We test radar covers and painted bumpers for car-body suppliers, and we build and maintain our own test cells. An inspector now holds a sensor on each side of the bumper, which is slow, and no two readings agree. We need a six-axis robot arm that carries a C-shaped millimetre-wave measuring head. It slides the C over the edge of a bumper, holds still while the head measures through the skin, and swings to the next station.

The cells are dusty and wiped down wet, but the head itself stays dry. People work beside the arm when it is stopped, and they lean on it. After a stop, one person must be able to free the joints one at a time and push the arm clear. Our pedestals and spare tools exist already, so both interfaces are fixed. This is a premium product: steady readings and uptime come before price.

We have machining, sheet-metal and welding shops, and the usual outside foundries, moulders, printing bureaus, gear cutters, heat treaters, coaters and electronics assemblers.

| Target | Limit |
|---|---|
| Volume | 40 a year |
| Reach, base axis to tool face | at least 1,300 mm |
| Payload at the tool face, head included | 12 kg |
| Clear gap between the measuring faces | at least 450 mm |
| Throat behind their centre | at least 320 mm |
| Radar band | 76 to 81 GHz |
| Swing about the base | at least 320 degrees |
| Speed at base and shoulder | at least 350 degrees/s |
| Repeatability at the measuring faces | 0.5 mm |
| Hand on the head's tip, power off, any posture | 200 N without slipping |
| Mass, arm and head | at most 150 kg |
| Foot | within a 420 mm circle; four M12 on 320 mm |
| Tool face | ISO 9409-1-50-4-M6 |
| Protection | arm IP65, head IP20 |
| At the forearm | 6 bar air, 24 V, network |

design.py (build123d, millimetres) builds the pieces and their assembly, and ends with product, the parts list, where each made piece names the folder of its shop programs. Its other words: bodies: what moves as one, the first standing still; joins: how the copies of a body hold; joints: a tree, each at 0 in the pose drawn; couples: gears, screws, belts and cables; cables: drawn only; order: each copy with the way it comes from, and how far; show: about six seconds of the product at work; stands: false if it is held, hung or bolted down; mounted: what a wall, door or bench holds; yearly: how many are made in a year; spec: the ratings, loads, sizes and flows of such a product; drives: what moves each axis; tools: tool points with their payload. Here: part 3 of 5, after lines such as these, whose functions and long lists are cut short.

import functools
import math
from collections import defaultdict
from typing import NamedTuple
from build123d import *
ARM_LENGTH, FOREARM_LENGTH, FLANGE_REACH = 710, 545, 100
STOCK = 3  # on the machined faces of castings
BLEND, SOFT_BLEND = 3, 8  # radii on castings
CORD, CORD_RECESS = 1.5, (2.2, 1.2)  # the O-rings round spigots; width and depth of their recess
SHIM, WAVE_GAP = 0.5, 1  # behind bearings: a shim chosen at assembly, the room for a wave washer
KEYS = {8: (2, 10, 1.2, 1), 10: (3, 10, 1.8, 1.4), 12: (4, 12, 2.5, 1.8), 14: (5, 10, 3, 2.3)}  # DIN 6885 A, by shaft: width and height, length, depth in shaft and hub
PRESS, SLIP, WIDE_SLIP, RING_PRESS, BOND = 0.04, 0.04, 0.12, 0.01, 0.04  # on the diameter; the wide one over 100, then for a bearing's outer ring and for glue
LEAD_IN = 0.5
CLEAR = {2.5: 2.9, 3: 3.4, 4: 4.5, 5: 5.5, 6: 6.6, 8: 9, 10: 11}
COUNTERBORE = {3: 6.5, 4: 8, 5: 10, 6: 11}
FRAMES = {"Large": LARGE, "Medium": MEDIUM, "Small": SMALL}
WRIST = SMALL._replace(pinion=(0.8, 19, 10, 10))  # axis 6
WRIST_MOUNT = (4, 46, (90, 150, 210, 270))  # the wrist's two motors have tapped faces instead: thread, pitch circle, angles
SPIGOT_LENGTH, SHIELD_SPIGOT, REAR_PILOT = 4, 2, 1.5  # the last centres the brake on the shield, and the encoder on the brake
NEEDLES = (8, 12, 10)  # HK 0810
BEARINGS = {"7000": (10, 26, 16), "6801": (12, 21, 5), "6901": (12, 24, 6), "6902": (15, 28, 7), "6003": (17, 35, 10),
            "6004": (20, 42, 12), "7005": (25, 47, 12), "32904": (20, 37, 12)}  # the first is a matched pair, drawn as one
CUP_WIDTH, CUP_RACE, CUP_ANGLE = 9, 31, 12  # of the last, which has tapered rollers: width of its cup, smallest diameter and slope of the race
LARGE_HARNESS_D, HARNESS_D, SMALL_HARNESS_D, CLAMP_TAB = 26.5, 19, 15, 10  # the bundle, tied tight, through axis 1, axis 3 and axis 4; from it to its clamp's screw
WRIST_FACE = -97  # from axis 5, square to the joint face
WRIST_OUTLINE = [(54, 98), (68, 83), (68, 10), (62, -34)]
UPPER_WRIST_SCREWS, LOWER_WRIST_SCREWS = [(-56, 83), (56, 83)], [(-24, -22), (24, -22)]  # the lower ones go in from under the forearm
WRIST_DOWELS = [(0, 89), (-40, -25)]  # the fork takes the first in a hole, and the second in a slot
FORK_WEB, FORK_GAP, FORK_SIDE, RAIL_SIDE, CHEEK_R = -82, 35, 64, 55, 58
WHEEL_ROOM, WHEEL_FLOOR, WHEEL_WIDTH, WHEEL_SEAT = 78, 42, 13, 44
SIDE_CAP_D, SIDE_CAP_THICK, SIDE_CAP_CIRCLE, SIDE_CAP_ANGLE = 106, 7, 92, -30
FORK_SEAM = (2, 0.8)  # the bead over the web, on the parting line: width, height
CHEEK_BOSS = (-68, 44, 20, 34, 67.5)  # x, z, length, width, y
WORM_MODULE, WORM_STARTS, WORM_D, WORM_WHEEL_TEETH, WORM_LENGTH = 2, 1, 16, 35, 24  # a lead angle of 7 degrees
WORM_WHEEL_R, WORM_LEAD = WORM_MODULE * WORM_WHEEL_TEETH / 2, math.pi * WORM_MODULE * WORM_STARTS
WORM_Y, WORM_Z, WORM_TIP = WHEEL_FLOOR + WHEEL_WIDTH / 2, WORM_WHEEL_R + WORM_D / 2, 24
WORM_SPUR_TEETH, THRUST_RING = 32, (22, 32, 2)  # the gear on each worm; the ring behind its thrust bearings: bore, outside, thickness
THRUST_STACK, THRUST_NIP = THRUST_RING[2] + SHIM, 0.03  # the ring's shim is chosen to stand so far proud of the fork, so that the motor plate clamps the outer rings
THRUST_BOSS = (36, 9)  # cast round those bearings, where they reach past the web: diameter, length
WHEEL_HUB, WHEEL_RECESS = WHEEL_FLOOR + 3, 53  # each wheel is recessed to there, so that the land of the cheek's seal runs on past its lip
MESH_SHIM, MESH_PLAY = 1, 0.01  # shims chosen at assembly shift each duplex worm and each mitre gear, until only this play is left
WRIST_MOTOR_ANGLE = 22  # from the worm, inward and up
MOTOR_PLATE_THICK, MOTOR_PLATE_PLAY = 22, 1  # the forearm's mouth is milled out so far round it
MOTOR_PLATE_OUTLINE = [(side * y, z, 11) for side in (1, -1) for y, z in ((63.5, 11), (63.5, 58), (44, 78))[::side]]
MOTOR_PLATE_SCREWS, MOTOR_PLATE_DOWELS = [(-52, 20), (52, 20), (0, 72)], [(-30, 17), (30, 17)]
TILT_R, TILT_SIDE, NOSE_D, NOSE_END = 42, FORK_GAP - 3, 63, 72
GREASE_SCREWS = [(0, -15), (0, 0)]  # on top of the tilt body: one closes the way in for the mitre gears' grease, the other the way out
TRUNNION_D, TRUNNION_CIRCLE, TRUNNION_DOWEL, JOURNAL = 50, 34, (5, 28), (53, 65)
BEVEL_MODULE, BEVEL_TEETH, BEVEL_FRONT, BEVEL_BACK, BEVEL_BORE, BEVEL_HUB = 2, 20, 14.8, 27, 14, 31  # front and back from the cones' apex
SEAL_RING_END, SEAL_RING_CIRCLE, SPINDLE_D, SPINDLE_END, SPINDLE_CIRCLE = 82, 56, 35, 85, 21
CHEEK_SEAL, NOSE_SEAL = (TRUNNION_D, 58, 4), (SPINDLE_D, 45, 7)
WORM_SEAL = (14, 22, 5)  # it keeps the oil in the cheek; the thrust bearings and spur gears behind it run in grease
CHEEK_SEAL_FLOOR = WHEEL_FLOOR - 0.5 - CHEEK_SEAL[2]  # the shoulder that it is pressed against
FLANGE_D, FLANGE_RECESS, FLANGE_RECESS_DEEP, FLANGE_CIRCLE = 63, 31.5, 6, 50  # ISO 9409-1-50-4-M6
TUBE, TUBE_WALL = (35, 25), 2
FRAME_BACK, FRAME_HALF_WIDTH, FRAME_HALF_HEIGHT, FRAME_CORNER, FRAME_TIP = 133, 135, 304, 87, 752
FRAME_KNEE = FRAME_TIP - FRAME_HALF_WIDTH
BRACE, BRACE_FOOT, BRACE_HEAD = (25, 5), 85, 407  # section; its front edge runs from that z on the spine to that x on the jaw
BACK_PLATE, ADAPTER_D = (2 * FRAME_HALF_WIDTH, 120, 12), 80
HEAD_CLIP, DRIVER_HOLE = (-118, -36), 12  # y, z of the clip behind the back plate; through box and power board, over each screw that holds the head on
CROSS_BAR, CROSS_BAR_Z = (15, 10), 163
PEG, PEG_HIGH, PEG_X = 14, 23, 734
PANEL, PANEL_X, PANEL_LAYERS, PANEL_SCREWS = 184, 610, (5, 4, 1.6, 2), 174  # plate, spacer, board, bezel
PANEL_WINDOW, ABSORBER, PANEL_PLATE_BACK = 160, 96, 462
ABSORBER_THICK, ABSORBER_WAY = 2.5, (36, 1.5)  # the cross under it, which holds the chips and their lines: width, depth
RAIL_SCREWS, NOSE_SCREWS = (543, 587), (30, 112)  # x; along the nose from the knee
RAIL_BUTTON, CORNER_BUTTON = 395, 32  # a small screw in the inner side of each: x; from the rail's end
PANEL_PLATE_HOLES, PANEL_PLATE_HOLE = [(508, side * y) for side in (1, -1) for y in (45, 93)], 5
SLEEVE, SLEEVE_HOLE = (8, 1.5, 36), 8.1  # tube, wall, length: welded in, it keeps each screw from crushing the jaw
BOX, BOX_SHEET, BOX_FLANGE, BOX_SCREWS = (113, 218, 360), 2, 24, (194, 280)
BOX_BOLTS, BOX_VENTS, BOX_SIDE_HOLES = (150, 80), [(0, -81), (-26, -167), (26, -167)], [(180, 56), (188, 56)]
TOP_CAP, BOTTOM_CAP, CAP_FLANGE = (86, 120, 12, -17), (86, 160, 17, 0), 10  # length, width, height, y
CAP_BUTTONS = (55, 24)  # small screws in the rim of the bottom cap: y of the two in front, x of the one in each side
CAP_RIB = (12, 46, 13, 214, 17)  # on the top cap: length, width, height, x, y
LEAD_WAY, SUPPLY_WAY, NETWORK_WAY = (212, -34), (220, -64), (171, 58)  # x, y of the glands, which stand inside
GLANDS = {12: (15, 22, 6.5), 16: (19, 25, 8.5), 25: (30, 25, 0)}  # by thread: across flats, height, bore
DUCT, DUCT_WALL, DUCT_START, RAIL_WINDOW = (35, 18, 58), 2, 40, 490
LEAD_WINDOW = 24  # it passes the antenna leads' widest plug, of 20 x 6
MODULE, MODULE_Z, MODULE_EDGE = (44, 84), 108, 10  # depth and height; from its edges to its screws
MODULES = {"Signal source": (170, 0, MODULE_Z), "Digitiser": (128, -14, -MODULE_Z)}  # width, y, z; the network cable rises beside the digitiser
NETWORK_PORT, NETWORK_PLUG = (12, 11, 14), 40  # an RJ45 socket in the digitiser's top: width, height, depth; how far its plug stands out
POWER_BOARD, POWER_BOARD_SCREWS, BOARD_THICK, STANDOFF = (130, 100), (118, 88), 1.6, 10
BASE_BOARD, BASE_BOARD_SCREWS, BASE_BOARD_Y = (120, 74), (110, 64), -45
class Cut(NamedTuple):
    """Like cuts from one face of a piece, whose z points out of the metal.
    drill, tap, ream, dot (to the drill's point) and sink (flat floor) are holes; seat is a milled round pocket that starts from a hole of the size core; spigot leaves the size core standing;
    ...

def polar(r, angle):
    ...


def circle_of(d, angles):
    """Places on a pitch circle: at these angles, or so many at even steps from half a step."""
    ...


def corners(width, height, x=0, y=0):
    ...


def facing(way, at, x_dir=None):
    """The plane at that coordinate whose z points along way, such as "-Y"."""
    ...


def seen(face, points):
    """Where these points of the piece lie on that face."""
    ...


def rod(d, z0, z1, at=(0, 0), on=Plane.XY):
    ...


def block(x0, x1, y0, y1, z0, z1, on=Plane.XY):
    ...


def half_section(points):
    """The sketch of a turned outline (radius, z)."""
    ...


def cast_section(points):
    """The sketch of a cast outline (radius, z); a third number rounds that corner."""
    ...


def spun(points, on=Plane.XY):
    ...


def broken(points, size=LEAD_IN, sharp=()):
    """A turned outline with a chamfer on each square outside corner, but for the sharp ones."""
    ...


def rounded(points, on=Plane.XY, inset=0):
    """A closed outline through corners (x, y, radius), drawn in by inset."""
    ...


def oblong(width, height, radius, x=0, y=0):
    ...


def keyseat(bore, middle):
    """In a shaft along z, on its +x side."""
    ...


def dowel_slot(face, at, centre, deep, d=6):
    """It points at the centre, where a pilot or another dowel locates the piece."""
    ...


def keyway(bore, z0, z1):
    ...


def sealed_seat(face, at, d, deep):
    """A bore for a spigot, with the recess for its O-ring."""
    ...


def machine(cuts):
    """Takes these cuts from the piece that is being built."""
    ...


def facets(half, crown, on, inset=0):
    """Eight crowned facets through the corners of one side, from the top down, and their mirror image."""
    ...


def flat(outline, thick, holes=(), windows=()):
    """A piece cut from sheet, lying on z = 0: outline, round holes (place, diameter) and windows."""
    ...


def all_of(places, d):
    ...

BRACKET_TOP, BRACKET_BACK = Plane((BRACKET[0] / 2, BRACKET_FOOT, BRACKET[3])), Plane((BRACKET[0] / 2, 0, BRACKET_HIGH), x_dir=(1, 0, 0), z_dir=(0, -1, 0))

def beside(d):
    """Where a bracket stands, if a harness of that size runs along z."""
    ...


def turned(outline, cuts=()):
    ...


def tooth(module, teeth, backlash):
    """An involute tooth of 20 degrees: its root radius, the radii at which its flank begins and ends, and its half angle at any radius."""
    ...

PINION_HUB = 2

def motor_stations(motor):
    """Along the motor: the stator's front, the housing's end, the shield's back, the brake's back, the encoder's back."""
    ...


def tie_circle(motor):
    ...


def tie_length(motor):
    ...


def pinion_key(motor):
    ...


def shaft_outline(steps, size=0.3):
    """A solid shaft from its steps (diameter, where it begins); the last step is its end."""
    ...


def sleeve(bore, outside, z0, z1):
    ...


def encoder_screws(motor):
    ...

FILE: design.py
def make_harness_clamp(d):
    """A saddle, whose screw is at the origin, and its rubber-lined strap. The saddle is screwed on first; the strap is pulled tight round the bundle by hand."""
    r, reach = d / 2, d / 2 + CLAMP_TAB
    with BuildPart() as clamp:
        with BuildSketch(Plane.XZ):
            with Locations((-reach, 0)):
                Rectangle(reach + 7, 2, align=(Align.MIN, Align.MIN))
            with Locations((-reach, r + 1.5)):
                Circle(r + 1.4)
                Circle(r, mode=Mode.SUBTRACT)
        extrude(amount=7.5, both=True)
        with Locations((-reach, 0, d + 1.6)):  # the strap's lock
            Box(8, 15, 3, align=(Align.CENTER, Align.CENTER, Align.MIN))
        add(rod(CLEAR[5], 0, 2), mode=Mode.SUBTRACT)
    return clamp.part


def make_ring_terminal():
    with BuildPart() as terminal:
        with BuildSketch():
            Circle(4.75)
            Rectangle(4, 16, align=(Align.CENTER, Align.MAX))
            Circle(2.65, mode=Mode.SUBTRACT)
        extrude(amount=1)
        add(block(-2, 2, -16, -8, 0, 4))
    return terminal.part


def make_gland(thread, holes=()):  # the halves of a split one, and its insert, are drawn as one
    flats, high, bore = GLANDS[thread]
    r = flats * 0.56
    with BuildPart() as gland:
        with BuildSketch():
            RegularPolygon(flats / 2, 6, major_radius=False)
        extrude(amount=3.5)
        revolve(half_section([(0, -8), (thread / 2, -8), (thread / 2, 5.5), (r, 5.5), (r, high - 5), (flats * 0.4, high), (0, high)]), Axis.Z)
        add([rod(d, -8, high, at) for at, d in holes or [((0, 0), bore)]], mode=Mode.SUBTRACT)
    return gland.part


def make_standoff():
    return turned(sleeve(3, 4.2, 0, STANDOFF))


def make_clinch_nut():
    return turned([(2, -0.9), (2.7, -0.9), (2.7, 0), (3.95, 0), (3.95, 2), (2, 2)])


def make_base_board():
    return flat(rounded(oblong(*BASE_BOARD, 3)), BOARD_THICK, all_of(corners(*BASE_BOARD_SCREWS), 3.2))


# ================================================================ wrist
def cheek_outline(y, inset, rail):
    """A cheek seen along axis 5: round in front, and running back into the web along the rail or under it."""
    r, back, top, low = CHEEK_R + (1.5 if rail else 0) - inset, FORK_WEB - 8, (96 if rail else 66) - inset, -32 + inset + (0 if rail else 2)
    leave = math.degrees(math.atan2(top, back) - math.acos(r / math.hypot(top, back)))
    (ax, az), (bx, bz) = polar(r, leave), (-math.sqrt(r * r - low * low), low)
    return Wire([Edge.make_line((back, y, top), (ax, y, az)), Edge.make_three_point_arc((ax, y, az), (r, y, 0), (bx, y, bz)),
                 Edge.make_line((bx, y, bz), (back, y, low)), Edge.make_line((back, y, low), (back, y, top))])


FORK_BACK = facing("-X", WRIST_FACE)


@functools.cache
def fork_body():
    x, z, length, width, out = CHEEK_BOSS
    with BuildPart() as body:
        loft([Face(facets(WRIST_OUTLINE, 0.8, facing("+X", at), inset)) for at, inset in ((WRIST_FACE - STOCK, 0), (FORK_WEB - 3, 0), (FORK_WEB, 2.5))], ruled=True)
        web, (wide, high) = body.part.bounding_box(), FORK_SEAM
        with BuildSketch(Plane.XZ) as seam:
            with Locations((web.min.X, web.center().Z)):
                Rectangle(web.size.X + high, web.size.Z + 2 * high, align=(Align.MIN, Align.CENTER))
            chamfer(seam.vertices().group_by(Axis.X)[-1], 3)
        extrude(amount=wide / 2, both=True)
        for side in (1, -1):
            loft([Face(cheek_outline(side * y, inset, True)) for y, inset in ((FORK_GAP, 2), (FORK_GAP + 3, 0), (RAIL_SIDE - 7, 0.3), (RAIL_SIDE - 2.5, 2), (RAIL_SIDE, 6))], ruled=True)
            loft([Face(cheek_outline(side * y, inset, False)) for y, inset in ((RAIL_SIDE - 9, -0.5), (FORK_SIDE - 5, 0.5), (FORK_SIDE - 2, 2.5))], ruled=True)
            add(spun([(0, FORK_SIDE - 4), (SIDE_CAP_D / 2 + 1, FORK_SIDE - 4), (SIDE_CAP_D / 2 + 0.5, FORK_SIDE + 2), (0, FORK_SIDE + 2)], side_face(side, 0)))
            loft([Face(rounded(oblong(length, width, 9, x, z), facing("-Y", side * y), inset)) for y, inset in ((FORK_SIDE - 6, -1), (out - 2, 0), (out, 3))], ruled=True)
            r, end = THRUST_BOSS[0] / 2, FORK_WEB + THRUST_BOSS[1]
            add(Solid.revolve(cast_section([(0, FORK_WEB - 5), (r, FORK_WEB - 5), (r, end, BLEND), (0, end)]), 360, Axis.Z).moved(Location(facing("+X", 0)) * Pos(side * WORM_Y, WORM_Z)))
    return body.part


def wrist_motor_place(side):
    """y and z of the motor that drives the worm on that side."""
    inward, up = polar(WRIST.pinion[0] * (WRIST.pinion[1] + WORM_SPUR_TEETH) / 2, WRIST_MOTOR_ANGLE)
    return side * (WORM_Y - inward), WORM_Z + up


def side_face(side, y):
    return facing("+Y" if side > 0 else "-Y", side * y, (1, 0, 0))


def cap_screws(side):
    return seen(side_face(side, 0), [(x, 0, z) for x, z in circle_of(SIDE_CAP_CIRCLE, (SIDE_CAP_ANGLE, SIDE_CAP_ANGLE + 180))])


WORM_BORES = [(side * WORM_Y, WORM_Z) for side in (-1, 1)]
FORK_SCREW_SEAT, WORM_WAY = FORK_WEB - 7, WORM_D + 2 * WORM_MODULE + 1
RING_GAP = 0.3  # under the thrust ring, which bears on the bearing only
PLUG_FACE, CHEEK_PLUGS = facing("+X", CHEEK_R - 2), [(side * WORM_Y, 0) for side in (-1, 1)]  # to fill and drain the gear rooms
FORK_DOWELS = [(-y, z) for y, z in WRIST_DOWELS]
FORK_CUTS = [Cut("face", FORK_BACK, [(-75, -42), (75, 105)], 0, 0, STOCK),
             Cut("drill", FORK_BACK, WORM_BORES, WORM_WAY, WORM_LENGTH / 2 + 2 - WRIST_FACE), Cut("ream", FORK_BACK, WORM_BORES, NEEDLES[1] - PRESS, WORM_TIP + 0.5 - WRIST_FACE),
             Cut("seat", FORK_BACK, WORM_BORES, THRUST_RING[1] + 0.2, THRUST_STACK + RING_GAP, 0, WORM_WAY),
             Cut("seat", FORK_BACK.offset(-THRUST_STACK - RING_GAP), WORM_BORES, BEARINGS["7000"][1] - RING_PRESS, BEARINGS["7000"][2] - RING_GAP, 0, WORM_WAY, True), Cut("ream", FORK_BACK, FORK_DOWELS[:1], 6, 10),
             dowel_slot(FORK_BACK, FORK_DOWELS[1], FORK_DOWELS[0], 10),
             Cut("seat", FORK_BACK.offset(-THRUST_STACK - BEARINGS["7000"][2]), WORM_BORES, WORM_SEAL[1], WORM_SEAL[2], 0, WORM_WAY, True),
             Cut("tap", FORK_BACK, MOTOR_PLATE_SCREWS, 5, 9.5), Cut("ream", FORK_BACK, MOTOR_PLATE_DOWELS, 4, 7),
             Cut("drill", FORK_BACK, UPPER_WRIST_SCREWS, CLEAR[6], FORK_SCREW_SEAT - WRIST_FACE, through=True), Cut("tap", FORK_BACK, LOWER_WRIST_SCREWS, 6, FORK_WEB - WRIST_FACE, through=True),
             Cut("sink", facing("+X", FORK_SCREW_SEAT), UPPER_WRIST_SCREWS, 12, 0, 70),
             Cut("sink", PLUG_FACE, CHEEK_PLUGS, 12, 0, 4), Cut("tap", PLUG_FACE, CHEEK_PLUGS, 8, CHEEK_R - 1 - WHEEL_ROOM / 2, through=True),
             *(cut for side in (1, -1) for cut in (
                 Cut("seat", side_face(side, FORK_SIDE), [(0, 0)], SIDE_CAP_D + 4, 0, 2.5, 60),
                 *sealed_seat(side_face(side, FORK_SIDE), (0, 0), WHEEL_ROOM, FORK_SIDE - WHEEL_FLOOR + 0.5),
                 Cut("seat", side_face(side, WHEEL_FLOOR - 0.5), [(0, 0)], CHEEK_SEAL[1], CHEEK_SEAL[2], through=True),
                 Cut("seat", side_face(side, CHEEK_SEAL_FLOOR), [(0, 0)], TRUNNION_D + 3, CHEEK_SEAL_FLOOR - FORK_GAP + 1.5),
                 Cut("tap", side_face(side, FORK_SIDE), cap_screws(side), 5, 10.5)))]


def make_wrist_fork():
    with BuildPart() as fork:
        add(fork_body())
        machine(FORK_CUTS)
    return fork.part


SIDE_CAP_SPIGOT, SIDE_CAP_NOTCH, SIDE_CAP_DISH = 3.5, 19, 1
PRY_R, PRY_GAP = SIDE_CAP_D / 2 - 2.5, 1.2  # a rebate under the rim, to lever the cap off its bearing
SIDE_CAP_FLOOR, SIDE_CAP_HUB = JOURNAL[1] + SHIM - FORK_SIDE, JOURNAL[1] - CUP_WIDTH - FORK_SIDE  # the shims on the two floors preload the bearings of axis 5
SIDE_CAP = broken([(0, SIDE_CAP_FLOOR + 1), (16, SIDE_CAP_FLOOR + 1), (16, SIDE_CAP_FLOOR), *(((BEARINGS["32904"][1] - RING_PRESS) / 2, y) for y in (SIDE_CAP_FLOOR, SIDE_CAP_HUB)),
                   (23, SIDE_CAP_HUB), (23, -SIDE_CAP_SPIGOT), ((WHEEL_ROOM - SLIP) / 2, -SIDE_CAP_SPIGOT), ((WHEEL_ROOM - SLIP) / 2, 0), (PRY_R, 0), (PRY_R, PRY_GAP), (SIDE_CAP_D / 2, PRY_GAP),
                   (SIDE_CAP_D / 2, SIDE_CAP_THICK - 3.5), (SIDE_CAP_D / 2 - 1, SIDE_CAP_THICK - 1.2), (SIDE_CAP_D / 2 - 3.5, SIDE_CAP_THICK), (0, SIDE_CAP_THICK)])
SIDE_CAP_SCREWS = circle_of(SIDE_CAP_CIRCLE, (0, 180))
SIDE_CAP_CUTS = [Cut("sink", Plane.XY.offset(SIDE_CAP_THICK), SIDE_CAP_SCREWS, SIDE_CAP_NOTCH, 4), Cut("drill", Plane.XY.offset(3), SIDE_CAP_SCREWS, CLEAR[5], 3, through=True)]


def side_cap_dish():
    """The sunk field inside the rim, which swings round both screws."""
    with BuildSketch(Plane.XY.offset(SIDE_CAP_THICK)) as dish:
        Circle(SIDE_CAP_D / 2 - 9)
        with Locations(*SIDE_CAP_SCREWS):
            Circle(SIDE_CAP_NOTCH / 2 + 5, mode=Mode.SUBTRACT)
        fillet([v for v in dish.vertices() if abs(v.Y) > 5], 6)
    return dish.sketch


def make_side_cap():
    with BuildPart() as cap:
        revolve(half_section(SIDE_CAP), Axis.Z)
        extrude(side_cap_dish(), -SIDE_CAP_DISH, mode=Mode.SUBTRACT)
        machine(SIDE_CAP_CUTS)
    return cap.part


def wrist_motor_turn(side):
    """The direction, on the joint face, from the motor to its worm."""
    return -WRIST_MOTOR_ANGLE if side > 0 else 180 + WRIST_MOTOR_ANGLE


def wrist_motor_screws(side):
    y, z = wrist_motor_place(side)
    return [(y + a, z + b) for a, b in circle_of(WRIST_MOUNT[1], [angle + wrist_motor_turn(side) for angle in WRIST_MOUNT[2]])]


GEAR_POCKET, GEAR_POCKET_DEEP = WRIST.pinion[0] * (WORM_SPUR_TEETH + 2) + 0.8, 13.5
PLATE_FRONT, PLATE_BACK = Plane.XY.offset(MOTOR_PLATE_THICK), facing("-Z", 0)
MOTOR_PLATE_CUTS = [Cut("seat", PLATE_FRONT, [wrist_motor_place(s) for s in (1, -1)], WRIST.spigot, MOTOR_PLATE_THICK + 0.5), Cut("seat", PLATE_FRONT, WORM_BORES, GEAR_POCKET, GEAR_POCKET_DEEP),
                    Cut("drill", PLATE_FRONT, WORM_BORES, 13, MOTOR_PLATE_THICK, through=True),
                    Cut("sink", PLATE_FRONT, wrist_motor_screws(1) + wrist_motor_screws(-1), COUNTERBORE[4], MOTOR_PLATE_THICK - 3.5),
                    Cut("drill", PLATE_FRONT, wrist_motor_screws(1) + wrist_motor_screws(-1), CLEAR[4], MOTOR_PLATE_THICK, through=True),
                    Cut("drill", PLATE_FRONT, MOTOR_PLATE_SCREWS, CLEAR[5], MOTOR_PLATE_THICK, through=True), Cut("ream", PLATE_FRONT, MOTOR_PLATE_DOWELS[:1], 4, 7),
                    dowel_slot(PLATE_FRONT, MOTOR_PLATE_DOWELS[1], MOTOR_PLATE_DOWELS[0], 7, 4)]


def make_motor_plate():
    with BuildPart() as plate:
        extrude(Face(rounded(MOTOR_PLATE_OUTLINE)), MOTOR_PLATE_THICK, dir=(0, 0, 1))
        machine(MOTOR_PLATE_CUTS)
    return plate.part


WORM_NECK, WORM_RELIEF, WORM_SHANK, WORM_THREAD = 10.5, 9, WORM_SEAL[0], 6
WORM_BEARING = WRIST_FACE + THRUST_STACK
WORM_SHOULDER = WORM_BEARING + BEARINGS["7000"][2] + MESH_SHIM
WORM_NUT = WRIST_FACE - PINION_HUB - WRIST.pinion[2]  # here a lock nut draws spur gear, thrust bearings and shim against the worm's shoulder
WORM_TAIL, WORM_KEY = WORM_NUT - 9.3, keyseat(WRIST.shaft[0], (WORM_NUT + WORM_BEARING) / 2)
WORM = shaft_outline([(WORM_THREAD, WORM_TAIL), (WRIST.shaft[0] + PRESS / 2, WORM_NUT + 0.3), (10.01, WORM_BEARING + 0.3), (WORM_SHANK, WORM_SHOULDER), (WORM_NECK, -WORM_LENGTH / 2 - WORM_RELIEF),
                      (WORM_D + 2 * WORM_MODULE, -WORM_LENGTH / 2), (WORM_NECK, WORM_LENGTH / 2), (NEEDLES[0], WORM_LENGTH / 2 + 1), (0, WORM_TIP)])
WORM_DEDENDUM = 1.2 * WORM_MODULE


def thread_half(r):
    """Half the thickness of the worm's thread at that radius."""
    return math.pi * WORM_MODULE / 4 + (WORM_D / 2 - r) * math.tan(math.radians(20))


def make_worm():  # right-handed; a duplex worm, whose thread thickens slightly along it, drawn at its mean thickness
    radii = WORM_D / 2 - WORM_DEDENDUM, WORM_D / 2 + WORM_DEDENDUM
    section = Face(Wire.make_polygon([(r, 0, side * (math.pi * WORM_MODULE / 2 - thread_half(r) + MESH_PLAY / 2)) for side in (-1, 1) for r in radii[::-side]]))
    turn = Solid.sweep(section, Wire([Edge.make_helix(WORM_LEAD, WORM_LEAD, WORM_D / 2)]), is_frenet=True)
    with BuildPart() as worm:
        revolve(half_section(WORM), Axis.Z)
        for k in range(-3, 3):
            add(turn.moved(Pos(0, 0, k * WORM_LEAD / WORM_STARTS)), mode=Mode.SUBTRACT, clean=False)
        machine([WORM_KEY])
    return worm.part


WHEEL_RIM = WORM_WHEEL_R + 1.5 * WORM_MODULE


def wheel_gap(z):
    """The outline that the worm's thread sweeps, rolling through this section of its wheel."""
    low, tip = max(abs(z), WORM_D / 2 - WORM_DEDENDUM), WORM_D / 2 + WORM_DEDENDUM
    thread = [(WORM_Z - math.sqrt(r * r - z * z), WORM_LEAD / math.tau * math.asin(z / r) + side * thread_half(r)) for r in (low + (tip - low) * k / 60 for k in range(1, 61)) for side in (-1, 1)]
    root, flanks = thread[-1][0] + 0.05, ([], [])
    for r in (root + (WHEEL_RIM + 0.3 - root) * k / 7 for k in range(8)):
        angles = [math.degrees(math.asin(y / r) - (y - along) / WORM_WHEEL_R) for x, along in thread if x < r for y in (-math.sqrt(r * r - x * x), math.sqrt(r * r - x * x))]
        for flank, angle in zip(flanks, (min(angles), max(angles))):
            flank.append((*polar(r, angle), z))
    left, right = flanks
    return Wire([Edge.make_spline(left), Edge.make_line(left[-1], right[-1]), Edge.make_spline(right[::-1]), Edge.make_line(right[0], left[0])])


def make_worm_wheel():
    """Throated, so that it wraps its worm and bears on lines."""
    gap = Solid.make_loft([wheel_gap((WHEEL_WIDTH + 0.4) * k / 6) for k in range(-3, 4)])
    with BuildPart() as wheel:
        with BuildSketch(Plane.XZ):
            hub, half = WHEEL_HUB - WORM_Y, WHEEL_WIDTH / 2
            Polygon(*broken([(WHEEL_SEAT / 2, hub), (WHEEL_RECESS / 2, hub), (WHEEL_RECESS / 2, -half), (WHEEL_RIM, -half), (WHEEL_RIM, half), (WHEEL_SEAT / 2, half)]), align=None)
            with Locations((WORM_Z, 0)):
                Circle(WORM_D / 2 - WORM_MODULE, mode=Mode.SUBTRACT)
        revolve(axis=Axis.Z)
        with PolarLocations(0, WORM_WHEEL_TEETH, 180 / WORM_WHEEL_TEETH):
            add(gap, mode=Mode.SUBTRACT, clean=False)
    return wheel.part


WHEEL_KNURL = (WHEEL_SEAT + PRESS, WHEEL_HUB, JOURNAL[0] - 1)  # diameter, from, to
OUTER_STEPS = [WHEEL_KNURL[:2], (24, WHEEL_KNURL[2]), (20.01, JOURNAL[0]), (0, JOURNAL[1])]  # wheel seat, shoulder, journal
TRUNNION = shaft_outline([(20 - SLIP, TILT_SIDE - 3), (TRUNNION_D, TILT_SIDE)] + OUTER_STEPS)
TRUNNION_FACE, TRUNNION_DOWELS, TRUNNION_SINK = Plane.XY.offset(WHEEL_KNURL[2]), circle_of(TRUNNION_CIRCLE, (120, 300)), 7
TRUNNION_CUTS = [Cut("sink", TRUNNION_FACE, circle_of(TRUNNION_CIRCLE, 6), 7.5, TRUNNION_SINK), Cut("drill", TRUNNION_FACE, circle_of(TRUNNION_CIRCLE, 6), CLEAR[4], WHEEL_KNURL[2] - TILT_SIDE, through=True),
                 Cut("ream", TRUNNION_FACE, TRUNNION_DOWELS, TRUNNION_DOWEL[0], WHEEL_KNURL[2] - TILT_SIDE, through=True)]
CROSS_TIP, BEVEL_BEARING, SLEEVE_START, SLEEVE_END = 24, BEVEL_BACK + MESH_SHIM, 23, WHEEL_HUB - 1.5
CROSS_SHOULDER = BEVEL_BEARING + BEARINGS["6004"][2]
CLIP_GROOVE, CLIP_LAND = (13.4, BEVEL_FRONT - 1.1, BEVEL_FRONT), 1.1  # DIN 471, 14 x 1: diameter, from, to
BEVEL_KEY = keyseat(BEVEL_BORE, (BEVEL_FRONT + BEVEL_BACK) / 2)
BEVEL_SEAT = (BEVEL_BORE + PRESS / 2, CLIP_GROOVE[1] - CLIP_LAND)
CROSS_SHAFT = shaft_outline([(12.01, -CROSS_TIP), (13.8, 5 - CROSS_TIP), BEVEL_SEAT, (20.01, BEVEL_BACK + 0.2), (26, CROSS_SHOULDER), (WHEEL_SEAT + 3, WHEEL_HUB - 1)] + OUTER_STEPS)
BEARING_SLEEVE = broken([(18.5, SLEEVE_START), *(((TRUNNION_D - BOND) / 2, z) for z in (SLEEVE_START, SLEEVE_END)),
                         *(((BEARINGS["6004"][1] - RING_PRESS) / 2, z) for z in (SLEEVE_END, BEVEL_BEARING)), (18.5, BEVEL_BEARING)])
NOSE_BORE, NOSE_STACK = BEARINGS["7005"][1], NOSE_END - 4  # the spindle's bearings end there
NOSE_BEARINGS = (BEVEL_BEARING, NOSE_STACK - BEARINGS["7005"][2])
SPINDLE = shaft_outline([BEVEL_SEAT, (25.01, BEVEL_BACK + 0.2), (31, NOSE_STACK), (SPINDLE_D, NOSE_END - 1), (0, SPINDLE_END)])
(SPINDLE_DOWEL, *SPINDLE_SCREWS), SPINDLE_PIN = circle_of(SPINDLE_CIRCLE, 6), (5, 16)
SPINDLE_CUTS = [Cut("tap", Plane.XY.offset(SPINDLE_END), SPINDLE_SCREWS, 5, 9.5), Cut("ream", Plane.XY.offset(SPINDLE_END), [SPINDLE_DOWEL], SPINDLE_PIN[0], SPINDLE_PIN[1] / 2)]
SPACER_SPAN = (NOSE_BEARINGS[0] + BEARINGS["7005"][2], NOSE_BEARINGS[1])
INNER_SPACER, OUTER_SPACER = broken(sleeve(25.1, 31, *SPACER_SPAN), 0.3), broken(sleeve(41, NOSE_BORE - 0.1, *SPACER_SPAN), 0.3)
SEAL_RING_SEAT, SEAL_FLOOR = NOSE_END + 6, SEAL_RING_END - NOSE_SEAL[2]
SEAL_RING = broken([(18.5, NOSE_STACK + SHIM), ((NOSE_BORE - SLIP) / 2, NOSE_STACK + SHIM), ((NOSE_BORE - SLIP) / 2, NOSE_END), (NOSE_D / 2, NOSE_END), (NOSE_D / 2, SEAL_RING_SEAT), (25, SEAL_RING_SEAT), (25, SEAL_RING_END),
                    (NOSE_SEAL[1] / 2, SEAL_RING_END), (NOSE_SEAL[1] / 2, SEAL_FLOOR), (18.5, SEAL_FLOOR)])
SEAL_RING_CUTS = [Cut("drill", Plane.XY.offset(SEAL_RING_SEAT), circle_of(SEAL_RING_CIRCLE, 6), CLEAR[3], SEAL_RING_SEAT - NOSE_END, through=True)]
FLANGE_BACK, FLANGE_FLOOR, FLANGE_SINK = SPINDLE_END - 2, FLANGE_REACH - FLANGE_RECESS_DEEP, 5  # the screws' heads lie under the floor of the recess
TOOL_FLANGE = broken([(0, SPINDLE_END), ((SPINDLE_D + SLIP) / 2, SPINDLE_END), ((SPINDLE_D + SLIP) / 2, FLANGE_BACK), (FLANGE_D / 2, FLANGE_BACK), (FLANGE_D / 2, FLANGE_REACH),
                      (FLANGE_RECESS / 2, FLANGE_REACH), (FLANGE_RECESS / 2, FLANGE_FLOOR), (0, FLANGE_FLOOR)])
FLANGE_BOLTS, FLANGE_DOWEL = circle_of(FLANGE_CIRCLE, 4), (0, FLANGE_CIRCLE / 2)
TOOL_FLANGE_CUTS = [Cut("sink", Plane.XY.offset(FLANGE_FLOOR), SPINDLE_SCREWS, 9, FLANGE_SINK), Cut("drill", Plane.XY.offset(FLANGE_FLOOR), SPINDLE_SCREWS, CLEAR[5], FLANGE_FLOOR - SPINDLE_END, through=True),
                    Cut("ream", Plane.XY.offset(FLANGE_FLOOR), [SPINDLE_DOWEL], SPINDLE_PIN[0], FLANGE_FLOOR - SPINDLE_END, through=True),
                    Cut("tap", Plane.XY.offset(FLANGE_REACH), FLANGE_BOLTS, 6, FLANGE_REACH - FLANGE_BACK, through=True), Cut("ream", Plane.XY.offset(FLANGE_REACH), [FLANGE_DOWEL], 6, 8)]


def make_trunnion():
    return turned(TRUNNION, TRUNNION_CUTS)


def bevel_shaft(outline, cuts=()):
    """A shaft with the keyseat and the circlip's groove of a bevel gear."""
    with BuildPart() as shaft:
        revolve(half_section(outline), Axis.Z)
        revolve(half_section(sleeve(CLIP_GROOVE[0], BEVEL_BORE + 1, *CLIP_GROOVE[1:])), Axis.Z, mode=Mode.SUBTRACT)
        machine([BEVEL_KEY, *cuts])
    return shaft.part


def make_cross_shaft():
    return bevel_shaft(CROSS_SHAFT)


def make_spindle():
    return bevel_shaft(SPINDLE, SPINDLE_CUTS)


def make_bearing_sleeve():  # it holds the cross shaft's bearing in the tilt body, and the cheek's seal runs on it
    return turned(BEARING_SLEEVE)


def make_inner_spacer():
    return turned(INNER_SPACER)


def make_outer_spacer():
    return turned(OUTER_SPACER)


def make_seal_ring():
    return turned(SEAL_RING, SEAL_RING_CUTS)


def make_tool_flange():
    return turned(TOOL_FLANGE, TOOL_FLANGE_CUTS)


def make_bevel_gear():
    """A mitre gear with straight teeth; the apex of its cones is the origin, and the first tooth points along x."""
    teeth = BEVEL_TEETH * math.sqrt(2)  # of the spur gear that its back cone unrolls to
    root, low, tip, half = tooth(BEVEL_MODULE, teeth, MESH_PLAY)
    heel = Plane((0, 0, BEVEL_MODULE * BEVEL_TEETH), x_dir=(1, 0, -1), z_dir=(1, 0, 1))
    heel_tip, heel_root, heel_back = (heel.from_local_coords((r, 0, 0)) for r in (tip, root, root - BEVEL_MODULE))
    toe, sections = BEVEL_FRONT / heel_root.Z, []
    for size in (toe - 0.1, 1.1):
        spot = lambda r, side: heel.from_local_coords((*polar(r, side * (180 / teeth - half(r))), 0)) * size
        left, right = ([spot(r, side) for r in (root, low, (low + tip) / 2, tip + 0.2)] for side in (-1, 1))
        sections.append(Wire([Edge.make_line(*left[:2]), Edge.make_three_point_arc(*left[1:]), Edge.make_line(left[-1], right[-1]),
                              Edge.make_three_point_arc(*right[:0:-1]), Edge.make_line(*right[1::-1]), Edge.make_line(right[0], left[0])]))
    with BuildPart() as bevel:
        rim = [(p.X, p.Z) for p in (heel_root * toe, heel_tip * toe, heel_tip, heel_back)]
        revolve(half_section([(BEVEL_BORE / 2, BEVEL_FRONT), *rim, (BEVEL_HUB / 2, heel_back.Z), (BEVEL_HUB / 2, BEVEL_BACK), (BEVEL_BORE / 2 + LEAD_IN, BEVEL_BACK), (BEVEL_BORE / 2, BEVEL_BACK - LEAD_IN)]), Axis.Z)
        with PolarLocations(0, BEVEL_TEETH, 180 / BEVEL_TEETH):
            add(Solid.make_loft(sections, True), mode=Mode.SUBTRACT)
        add(keyway(BEVEL_BORE, BEVEL_FRONT - 1, BEVEL_BACK), mode=Mode.SUBTRACT)
    return bevel.part


def make_circlip():
    with BuildPart() as clip:
        with BuildSketch(Plane.XY.offset(BEVEL_FRONT - 1)):
            Circle(CLIP_GROOVE[0] / 2 + 2.2)
            Circle(CLIP_GROOVE[0] / 2, mode=Mode.SUBTRACT)
            Rectangle(BEVEL_BORE, 2, align=(Align.MAX, Align.CENTER), mode=Mode.SUBTRACT)
        extrude(amount=1)
    return clip.part


TILT_NOSE, TILT_DRIVEN, TILT_FREE = facing("+X", NOSE_END), side_face(1, TILT_SIDE), side_face(-1, TILT_SIDE)
NOSE_START, BEVEL_ROOM, BEVEL_FLOOR, TILT_TOP = TILT_R + 2, 43.5, 12, facing("+Z", TILT_R - 0.5)
TILT_CUTS = [Cut("spigot", facing("+X", NOSE_START), [(0, 0)], 100, 0, NOSE_END - NOSE_START, NOSE_D),
             *sealed_seat(TILT_NOSE, (0, 0), NOSE_BORE - RING_PRESS, NOSE_END - BEVEL_BEARING), Cut("seat", facing("+X", BEVEL_BEARING), [(0, 0)], BEVEL_ROOM, BEVEL_BEARING - BEVEL_FLOOR),
             Cut("tap", TILT_NOSE, circle_of(SEAL_RING_CIRCLE, 6), 3, 7.5),
             Cut("seat", TILT_FREE, [(0, 0)], TRUNNION_D, TILT_SIDE - SLEEVE_START, 0, 0, True), Cut("seat", side_face(-1, SLEEVE_START), [(0, 0)], BEVEL_ROOM + 0.5, SLEEVE_START - BEVEL_FLOOR),
             Cut("sink", side_face(-1, BEVEL_FLOOR), [(0, 0)], 22, BEVEL_FLOOR + CROSS_TIP - 5),
             Cut("seat", side_face(-1, 5 - CROSS_TIP), [(0, 0)], BEARINGS["6801"][1] - RING_PRESS, 5), Cut("sink", side_face(-1, -CROSS_TIP), [(0, 0)], 18, 1.5),
             Cut("seat", TILT_DRIVEN, [(0, 0)], 20, 3.5, 0, 0, True), Cut("tap", TILT_DRIVEN, circle_of(TRUNNION_CIRCLE, 6), 4, 8.2), Cut("ream", TILT_DRIVEN, TRUNNION_DOWELS, TRUNNION_DOWEL[0], 8.5),
             Cut("sink", TILT_TOP, GREASE_SCREWS, 11, 0, 1), Cut("tap", TILT_TOP, GREASE_SCREWS, 5, 9.5), Cut("drill", TILT_TOP, GREASE_SCREWS, 4, TILT_R - 10, through=True)]


def tilt_outline():
    with BuildSketch(Plane.XZ) as outline:
        Circle(TILT_R)
        Rectangle(NOSE_END, NOSE_D + 1, align=(Align.MIN, Align.CENTER))
        fillet([v for v in outline.vertices() if 1 < v.X < TILT_R and abs(v.Y) > 1], 12)
    return outline.sketch


def make_tilt_body():
    with BuildPart() as body:
        extrude(tilt_outline(), TILT_SIDE, both=True)
        machine(TILT_CUTS)
    return body.part


# ================================================================ measuring head
MITRE = 22.5


def mitred(width, height, length, start, end, wall=0):
    """Bar or tube along x, width across y, sawn at both ends (mitre, bevel); the cuts pass through the middle at 0 and at length."""
    with BuildPart() as piece:
        with BuildSketch(Plane.YZ.offset(-60)):
            Rectangle(width, height)
            if wall:
                Rectangle(width - 2 * wall, height - 2 * wall, mode=Mode.SUBTRACT)
        extrude(amount=length + 120)
        for x, (mitre, bevel), keep in ((0, start, Keep.TOP), (length, end, Keep.BOTTOM)):
            split(bisect_by=Plane((x, 0, 0), z_dir=(1, -math.tan(math.radians(mitre)), -math.tan(math.radians(bevel)))), keep=keep)
    return piece.part


# The middle line of the frame. Each tube lies with its inner side toward -z, and a nose also toward -y.
SPINE_X, JAW_Z, RAIL_Y = FRAME_BACK + TUBE[0] / 2, FRAME_HALF_HEIGHT - TUBE[0] / 2, FRAME_HALF_WIDTH - TUBE[1] / 2
SPINE_HALF = FRAME_HALF_HEIGHT - FRAME_CORNER - TUBE[0] / 2 * math.tan(math.radians(MITRE))
RAIL_X, KNEE_X = SPINE_X + JAW_Z - SPINE_HALF, FRAME_KNEE - TUBE[1] / 2 * math.tan(math.radians(MITRE))
SAWN = {"Spine": (*TUBE[::-1], 2 * SPINE_HALF, (0, -MITRE), (0, MITRE), TUBE_WALL),
        "Corner": (*TUBE[::-1], (JAW_Z - SPINE_HALF) * math.sqrt(2), (0, -MITRE), (0, MITRE), TUBE_WALL),
        "Left rail": (*TUBE[::-1], KNEE_X - RAIL_X, (0, -MITRE), (MITRE, 0), TUBE_WALL),
        "Right rail": (*TUBE[::-1], KNEE_X - RAIL_X, (0, -MITRE), (-MITRE, 0), TUBE_WALL),
        "Nose": (*TUBE[::-1], RAIL_Y * math.sqrt(2), (-MITRE, 0), (45, 0), TUBE_WALL),
        "Peg": (PEG, PEG, PEG_HIGH, (0, 0), (0, 0)), "Cross bar": (*CROSS_BAR, 2 * FRAME_HALF_WIDTH, (0, 0), (0, 0))}
SAWN["Opposite corner"] = SAWN["Corner"]
BRACE_ANGLE = math.degrees(math.atan2(FRAME_HALF_HEIGHT - BRACE_FOOT, BRACE_HEAD - FRAME_BACK))
BRACE_START = BRACE_FOOT + BRACE[0] / 2 / math.cos(math.radians(BRACE_ANGLE))
SAWN["Brace"] = (*BRACE, (FRAME_HALF_HEIGHT - BRACE_START) / math.sin(math.radians(BRACE_ANGLE)), (BRACE_ANGLE, 0), (BRACE_ANGLE - 90, 0))
TUBE_TOP, TUBE_UNDER = Plane.XY.offset(TUBE[0] / 2), facing("-Z", -TUBE[0] / 2)
RAIL_CUTS = [Cut("drill", TUBE_TOP, [(x - RAIL_X, 0) for x in RAIL_SCREWS], SLEEVE_HOLE, TUBE[0], through=True), Cut("tap", TUBE_UNDER, [(RAIL_BUTTON - RAIL_X, 0)], 3, TUBE_WALL, through=True)]
CORNER_LENGTH = SAWN["Corner"][2]
CORNER_CUTS = {side: [Cut("drill", side_face(-side, TUBE[1] / 2), [(CORNER_LENGTH / 2, 0)], LEAD_WINDOW, TUBE_WALL, through=True),
                      Cut("tap", TUBE_UNDER, [(CORNER_LENGTH - CORNER_BUTTON, 0)], 3, TUBE_WALL, through=True)] for side in (1, -1)}
RAIL_WINDOWS = {side: [Cut("drill", side_face(-side, TUBE[1] / 2), [(RAIL_WINDOW - RAIL_X, 0)], LEAD_WINDOW, TUBE_WALL, through=True)] for side in (1, -1)}
NOSE_CUTS = [Cut("drill", TUBE_TOP, [(x, 0) for x in NOSE_SCREWS], SLEEVE_HOLE, TUBE[0], through=True)]


def frame_piece(name, cuts=()):
    with BuildPart() as piece:
        add(mitred(*SAWN[name]))
        machine(cuts)
    return piece.part


def make_spine():
    return frame_piece("Spine")


def make_corner():
    return frame_piece("Corner", CORNER_CUTS[1])


def make_opposite_corner():
    return frame_piece("Opposite corner", CORNER_CUTS[-1])


def make_left_rail():
    return frame_piece("Left rail", RAIL_CUTS + RAIL_WINDOWS[1])


def make_right_rail():
    return frame_piece("Right rail", RAIL_CUTS + RAIL_WINDOWS[-1])


def make_nose():
    return frame_piece("Nose", NOSE_CUTS)


def make_brace():
    return frame_piece("Brace")

def make_duct():
    """A channel along x that covers the window of a corner; its back lies on z = 0."""
    with BuildPart() as duct:
        with BuildSketch(Plane.YZ):
            Rectangle(*DUCT[:2], align=(Align.CENTER, Align.MIN))
            with Locations((0, DUCT_WALL)):
                Rectangle(DUCT[0] - 2 * DUCT_WALL, DUCT[1], align=(Align.CENTER, Align.MIN), mode=Mode.SUBTRACT)
        extrude(amount=DUCT[2])
    return duct.part


def make_sleeve():
    d, wall, length = SLEEVE
    with BuildPart() as piece:
        with BuildSketch(Plane.YZ):
            Circle(d / 2)
            Circle(d / 2 - wall, mode=Mode.SUBTRACT)
        extrude(amount=length)
    return piece.part


def make_peg():
    return frame_piece("Peg")


def make_cross_bar():
    return frame_piece("Cross bar")


PLATE_X = FRAME_BACK - BACK_PLATE[2]
ADAPTER = broken([(10, FLANGE_FLOOR + 1), ((FLANGE_RECESS - SLIP) / 2, FLANGE_FLOOR + 1), ((FLANGE_RECESS - SLIP) / 2, FLANGE_REACH), (ADAPTER_D / 2, FLANGE_REACH), (ADAPTER_D / 2, PLATE_X),
                  ((FLANGE_RECESS - SLIP) / 2, PLATE_X), ((FLANGE_RECESS - SLIP) / 2, PLATE_X + 4), (10, PLATE_X + 4)])
ADAPTER_CUTS = [Cut("drill", Plane.XY.offset(PLATE_X), FLANGE_BOLTS, CLEAR[6], PLATE_X - FLANGE_REACH, through=True), Cut("ream", Plane.XY.offset(PLATE_X), [FLANGE_DOWEL], 6, PLATE_X - FLANGE_REACH, through=True)]
BACK_PLATE_FRONT = Plane.XY.offset(BACK_PLATE[2])
BACK_PLATE_CUTS = [Cut("seat", BACK_PLATE_FRONT, [(0, 0)], FLANGE_RECESS, BACK_PLATE[2] + 0.5), Cut("sink", BACK_PLATE_FRONT, FLANGE_BOLTS, COUNTERBORE[6], 6.5),
                   Cut("drill", BACK_PLATE_FRONT, FLANGE_BOLTS, CLEAR[6], BACK_PLATE[2], through=True), Cut("ream", BACK_PLATE_FRONT, [FLANGE_DOWEL], 6, BACK_PLATE[2], through=True),
                   Cut("tap", BACK_PLATE_FRONT, corners(*BOX_BOLTS), 5, BACK_PLATE[2], through=True), Cut("tap", BACK_PLATE_FRONT, [HEAD_CLIP], 4, BACK_PLATE[2], through=True)]


def make_adapter():
    return turned(ADAPTER, ADAPTER_CUTS)


def make_back_plate():
    with BuildPart() as plate:
        extrude(Face(rounded(oblong(*BACK_PLATE[:2], 2))), BACK_PLATE[2], dir=(0, 0, 1))
        machine(BACK_PLATE_CUTS)
    return plate.part


# The panel's layers are drawn square, and stand cornerwise on the jaw.
RAIL_PLACES, NOSE_PLACES = [(x, RAIL_Y) for x in RAIL_SCREWS], [(KNEE_X + s / math.sqrt(2), RAIL_Y - s / math.sqrt(2)) for s in NOSE_SCREWS]
JAW_SCREWS = [(x, side * y) for side in (1, -1) for x, y in RAIL_PLACES + NOSE_PLACES]
PANEL_REACH = PANEL / math.sqrt(2)
PANEL_PLATE_TOP = Plane.XY.offset(PANEL_LAYERS[0])
PANEL_PLATE_CUTS = [Cut("tap", PANEL_PLATE_TOP, JAW_SCREWS, 4, PANEL_LAYERS[0], through=True),
                    Cut("tap", PANEL_PLATE_TOP, [(PANEL_X + x, y) for x, y in circle_of(PANEL_SCREWS * math.sqrt(2), range(0, 360, 90))], 3, PANEL_LAYERS[0], through=True)]


def make_panel_plate():
    outline = [(PANEL_PLATE_BACK, -PANEL_REACH, 2), (PANEL_X, -PANEL_REACH, 6), (PANEL_X + PANEL_REACH, 0, 3), (PANEL_X, PANEL_REACH, 6), (PANEL_PLATE_BACK, PANEL_REACH, 2)]
    with BuildPart() as plate:
        add(flat(rounded(outline), PANEL_LAYERS[0], all_of(PANEL_PLATE_HOLES, PANEL_PLATE_HOLE), [rounded([(PANEL_X + x, y, 10) for x, y in circle_of(190, range(0, 360, 90))])]))
        machine(PANEL_PLATE_CUTS)
    return plate.part


def panel_layer(thick, window, hole=CLEAR[3]):
    return flat(rounded(oblong(PANEL, PANEL, 3)), thick, all_of(corners(PANEL_SCREWS, PANEL_SCREWS), hole), [rounded(oblong(window, window, 5))] if window else [])


def make_panel_spacer():
    return panel_layer(PANEL_LAYERS[1], PANEL_WINDOW)


def make_antenna_board():
    return panel_layer(BOARD_THICK, 0, 3.2)


def make_panel_bezel():
    return panel_layer(PANEL_LAYERS[3], PANEL_WINDOW)


def make_absorber():
    with BuildPart() as absorber:
        add(flat(rounded(oblong(ABSORBER, ABSORBER, 2)), ABSORBER_THICK))
        with BuildSketch():
            for turn in (0, 90):
                Rectangle(ABSORBER, ABSORBER_WAY[0], rotation=turn)
        extrude(amount=ABSORBER_WAY[1], mode=Mode.SUBTRACT)
    return absorber.part


# The box is drawn with its back on z = 0, x across and y up.
BOX_DEEP, BOX_BEND, CLINCH_HOLE, BOX_SIDE_HOLE = BOX[0] - BOX_SHEET, 2, 5.4, 3
BOX_CAP_SCREWS = corners(BOX[1] - 26, BOX[2] - CAP_FLANGE)
MODULE_SCREWS = {name: corners(width - 2 * MODULE_EDGE, MODULE[1] - 2 * MODULE_EDGE) for name, (width, *_) in MODULES.items()}
BOX_BACK_HOLES = (all_of(corners(*BOX_BOLTS), CLEAR[5]) + all_of(BOX_CAP_SCREWS, CLEAR[4]) + all_of(corners(*POWER_BOARD_SCREWS), 4.2) + all_of(FLANGE_BOLTS, DRIVER_HOLE)
                  + all_of([(x + a, y + b) for name, (_, x, y) in MODULES.items() for a, b in MODULE_SCREWS[name]], CLEAR[4]))


def make_box():
    half, lip = BOX[1] / 2, BOX[1] / 2 - BOX_FLANGE
    t, r = BOX_SHEET, BOX_BEND
    side = [(half, 0, r + t), (half, BOX_DEEP, r + t), (lip, BOX_DEEP, 0), (lip, BOX_DEEP - t, 0), (half - t, BOX_DEEP - t, r), (half - t, t, r)]
    with BuildPart() as box:
        extrude(Face(rounded(side + [(-x, z, r) for x, z, r in side[::-1]], Plane.XZ)), BOX[2] / 2, both=True)
        add([rod(d, 0, t, p) for p, d in BOX_BACK_HOLES], mode=Mode.SUBTRACT)
        add([rod(CLINCH_HOLE, BOX_DEEP - t, BOX_DEEP, p) for p in corners(*BOX_SCREWS)], mode=Mode.SUBTRACT)
        add([rod(BOX_SIDE_HOLE, -half, half, (up, x - FRAME_BACK), facing("+X", 0)) for x, up in BOX_SIDE_HOLES], mode=Mode.SUBTRACT)
    return box.part


def make_box_front():
    return flat(rounded(oblong(BOX[1] + 2, BOX[2], 2)), BOX_SHEET, all_of(corners(*BOX_SCREWS), CLEAR[4]) + all_of(BOX_VENTS, 4.5))


# A cap is drawn with x from the box's back, y across, and its flange under z = 0. The bottom one is turned over to stand.
CAP_X = BOX_DEEP / 2 + 4
CAP_FLANGE_OUTLINE = oblong(BOX_DEEP - 2 * BOX_SHEET - 0.4, BOX[1] - 2 * BOX_SHEET - 0.8, 4, BOX_DEEP / 2 - 0.2)
CAP_WAYS = {cap: [(name, thread, (x - FRAME_BACK, up * y)) for name, thread, (x, y) in [("Lead gland", 25, LEAD_WAY), *more]]
            for cap, up, more in ((TOP_CAP, 1, []), (BOTTOM_CAP, -1, [("Network gland", 25, NETWORK_WAY), ("Gland M12", 12, SUPPLY_WAY)]))}
CAP_RIB_OUTLINE, CAP_WALL, CAP_FLOOR = oblong(*CAP_RIB[:2], 3, CAP_RIB[3] - FRAME_BACK, CAP_RIB[4]), 2.5, 8
CAP_RIM_Z = BOTTOM_CAP[2] - CAP_FLOOR / 2
CAP_BUTTON_CUTS = [Cut("tap", facing("+X", CAP_X + BOTTOM_CAP[0] / 2), [(side * CAP_BUTTONS[0], CAP_RIM_Z) for side in (1, -1)], 3, 7),
                   *(Cut("tap", side_face(side, BOTTOM_CAP[1] / 2), [(CAP_BUTTONS[1], -side * CAP_RIM_Z)], 3, 7) for side in (1, -1))]


def cap_outline(cap, wall=0):
    return oblong(cap[0] - 2 * wall, cap[1] - 2 * wall, 9 if wall else 4, CAP_X, cap[3])


def cap_cuts(cap):
    return [*(Cut("tap", Plane.XY.offset(cap[2]), places, size, CAP_FLOOR, through=True, pitch=1.5) for size in GLANDS if (places := [at for _, thread, at in CAP_WAYS[cap] if thread == size])),
            Cut("tap", facing("-X", BOX_SHEET), [(x, -CAP_FLANGE / 2) for x, _ in BOX_CAP_SCREWS[:2]], 4, 9.5)]


def box_cap(size, more_cuts=()):
    with BuildPart() as cap:
        extrude(Face(rounded(CAP_FLANGE_OUTLINE)), CAP_FLANGE, dir=(0, 0, -1))
        extrude(Face(rounded(cap_outline(size))), size[2], dir=(0, 0, 1))
        if size == TOP_CAP:
            extrude(Face(rounded(CAP_RIB_OUTLINE, Plane.XY.offset(size[2]))), CAP_RIB[2], dir=(0, 0, 1))
        extrude(Face(rounded(cap_outline(size, CAP_WALL), Plane.XY.offset(size[2] - CAP_FLOOR))), size[2] + CAP_FLANGE, dir=(0, 0, -1), mode=Mode.SUBTRACT)
        machine([*cap_cuts(size), *more_cuts])
    return cap.part


def make_top_cap():
    return box_cap(TOP_CAP)


def make_bottom_cap():
    return box_cap(BOTTOM_CAP, CAP_BUTTON_CUTS)


MODULE_CUTS, MODULE_RIBS = {name: [Cut("tap", facing("-Z", 0), places, 4, 8)] for name, places in MODULE_SCREWS.items()}, 14  # their pitch


def make_module(name):
    """A shielded radio module with cooling ribs."""
    (deep, high), (width, middle, _) = MODULE, MODULES[name]
    with BuildPart() as module:
        extrude(Face(rounded(oblong(width, high, 4))), deep, dir=(0, 0, 1))
        with BuildSketch(Plane.XY.offset(deep)):
            with GridLocations(MODULE_RIBS, 0, width // 16, 1):
                Rectangle(9, high)
        extrude(amount=-10, mode=Mode.SUBTRACT)
        if name == "Digitiser":  # the network socket lies on the box's middle line
            with BuildSketch(Plane.XZ.offset(-high / 2)):
                with Locations((-middle, deep / 2)):
                    Rectangle(*NETWORK_PORT[:2])
            extrude(amount=NETWORK_PORT[2], mode=Mode.SUBTRACT)
        machine(MODULE_CUTS[name])
    return module.part


def make_power_board():
    return flat(rounded(oblong(*POWER_BOARD, 3)), BOARD_THICK, all_of(corners(*POWER_BOARD_SCREWS), 3.2) + all_of(FLANGE_BOLTS, DRIVER_HOLE))


# ================================================================ where each copy stands, on which link, and how it gets there
PLACES, BODIES, JOINS = defaultdict(list), defaultdict(list), []
JOINTS, COUPLES, GROUPS, MOTORS, SCREWS = [], [], [], {}, {}
OVER = Rot(180, 0, 0)


def place(piece, at, body):
    PLACES[piece].append(at)
    BODIES[body].append(f"{piece}-{len(PLACES[piece])}")
    return BODIES[body][-1]


def copies(piece, shape):
    return [at * shape for at in PLACES[piece]]


def on(link, plane, x=0, y=0, z=0):
    """A place on a plane of that link."""
    return link * Location(plane) * Pos(x, y, z)


def lift(at, z):
    return at * Pos(0, 0, z)


def way(at, sign=1):
    return [round(sign * v, 6) for v in Plane(at).z_dir]


def put(names, at, travel):
    """They come along the z of at, from that far."""
    return {"put": [names] if isinstance(names, str) else list(names), "from": way(at, math.copysign(1, travel)), "travel": abs(travel)}


def group(name, steps):
    GROUPS.append({"group": name, "steps": steps})
    return "@" + name


def join(how, piece, *others):
    JOINS.extend([piece, other, how] for other in others)


def screws(kind, d, length, at, places, body, travel=0):
    name = f"{kind} screw M{d}x{length}"
    SCREWS[name] = {"bought": f"{'ISO4762' if kind == 'Cap' else 'ISO7380'} M{d}x{length}", **({} if kind == "Cap" else {"finish": "stainless steel"})}
    return put([place(name, at * Pos(*p), body) for p in places], at, travel or length + 4)


def bearing(size, at, inner_body, shaft, outer_body, housing):
    rings = [place(f"Bearing {size} inner", at, inner_body), place(f"Bearing {size} outer", at, outer_body)]
    join("press", rings[0], shaft)
    if housing:
        join("press", rings[1], housing)
    return rings


def key(bore, seat, at, body):
    """The key for that keyseat of the shaft that stands at that place."""
    return put(place("Key {0}x{0}x{1}".format(*KEYS[bore]), lift(at, seat.face.origin.Z), body), on(at, seat.face), 8)


def spigot_ring(d, face, body):
    return put(place(f"O-ring {d}x{CORD}", lift(face, -CORD_RECESS[1] / 2), body), face, 10)


def lip_seal(size, at, body, housing):
    seal = place("Lip seal {}x{}x{}".format(*size), at, body)
    join("press", seal, housing)
    return seal


def hinge(name, parent, child, at, **more):
    JOINTS.append({"name": name, "type": "hinge", "on": parent, "moves": child, "at": tuple(at.position), "axis": way(at), **more})


def build_motor(axis, motor, at, link, pinion_turn, own=()):
    """The parts that own names are this motor's alone; the others are those of its frame size."""
    (size, frame), rotor = next((size, frame) for size, frame in FRAMES.items() if frame.d == motor.d), f"rotor {axis}"
    named = lambda part: next((name for name in own if name.partition(" ")[2] == part), f"{size} {part}")
    (_, end, _, brake_back, encoder_back), (_, seat, width), spin = motor_stations(motor), BEARINGS[motor.bearing], Rot(0, 0, pinion_turn)
    tail, rear = lift(at, end - motor_stations(frame)[1]), lift(at, end + SHIELD_SPIGOT - width)
    housing, stator = (place(named(part), at, link) for part in ("motor housing", "stator"))
    swing = Rot(0, 0, 180 * (axis > 4))  # the socket faces the joint's axis; in the wrist it faces away from the other motor
    shield, brake, encoder = (place(named(part), where, link) for part, where in (("motor shield", tail), ("brake", tail), ("encoder", tail * swing)))
    shaft, magnets = (place(named(part), at * spin, rotor) for part in ("motor shaft", "rotor"))
    brake_disc, encoder_disc = (place(named(part), tail * spin, rotor) for part in ("brake disc", "encoder disc"))
    pinion = place(named("pinion"), lift(at * spin, motor.pinion[3]), rotor)
    join("glue", stator, housing)
    join("glue", shaft, magnets, encoder_disc)
    join("press", shaft, pinion, brake_disc)
    hinge(rotor, link, rotor, at)
    MOTORS[axis] = {"at": at, "socket": at * swing, "motor": motor, "link": link, "by": [stator, magnets], "pinion": pinion}
    armature = group(f"armature {axis}", [  # balanced as one, and slid into the warmed housing
        {"put": [shaft]}, put(magnets, at, encoder_back), put(bearing(motor.bearing, lift(at, -motor.front), rotor, shaft, link, housing), at, 60), put(bearing(motor.bearing, rear, rotor, shaft, link, None), at, -80)])
    return group(f"motor {axis}", [  # the pinion is pressed on while the shaft's tail is still free to be backed up
        {"put": [housing]}, put(stator, at, end), put(armature, at, end - 40), put(lip_seal(motor.seal, lift(at, SPIGOT_LENGTH - motor.seal[2]), link, housing), at, 40),
        key(motor.shaft[0], pinion_key(motor), at * spin, rotor), put(pinion, at, 25), put(place(f"Wave washer {seat}", lift(rear, -WAVE_GAP), link), at, -80), put(shield, at, -80), put([brake, brake_disc], at, -60),
        screws("Cap", motor.screw, tie_length(motor), on(at, facing("-Z", brake_back)), tie_circle(motor), link), put([encoder, encoder_disc], at, -25),
        screws("Cap", 3, 5 * round(motor.encoder[1] / 5 + 1), on(at, facing("-Z", encoder_back)), encoder_screws(motor), link)])


def harness_clamp(d, face, body):
    """A clamp on its bracket, round a harness that leaves this face along z."""
    at = face * beside(d)
    back = on(at, BRACKET_BACK)
    unit = group(f"harness clamp {len(PLACES['Clamp bracket']) + 1}", [
        {"put": [place("Clamp bracket", at, body)]}, put(place("Harness clamp" if d == HARNESS_D else "Large harness clamp", back, body), back, 10), screws("Cap", 5, 8, lift(back, 2), [(0, 0)], body)])
    return [put(unit, face, 20), screws("Cap", 4, 10, on(at, BRACKET_TOP), [(0, 0)], body, 30)]


LONG_PARTS = ["Long stator", "Long rotor", "Long motor shaft"]
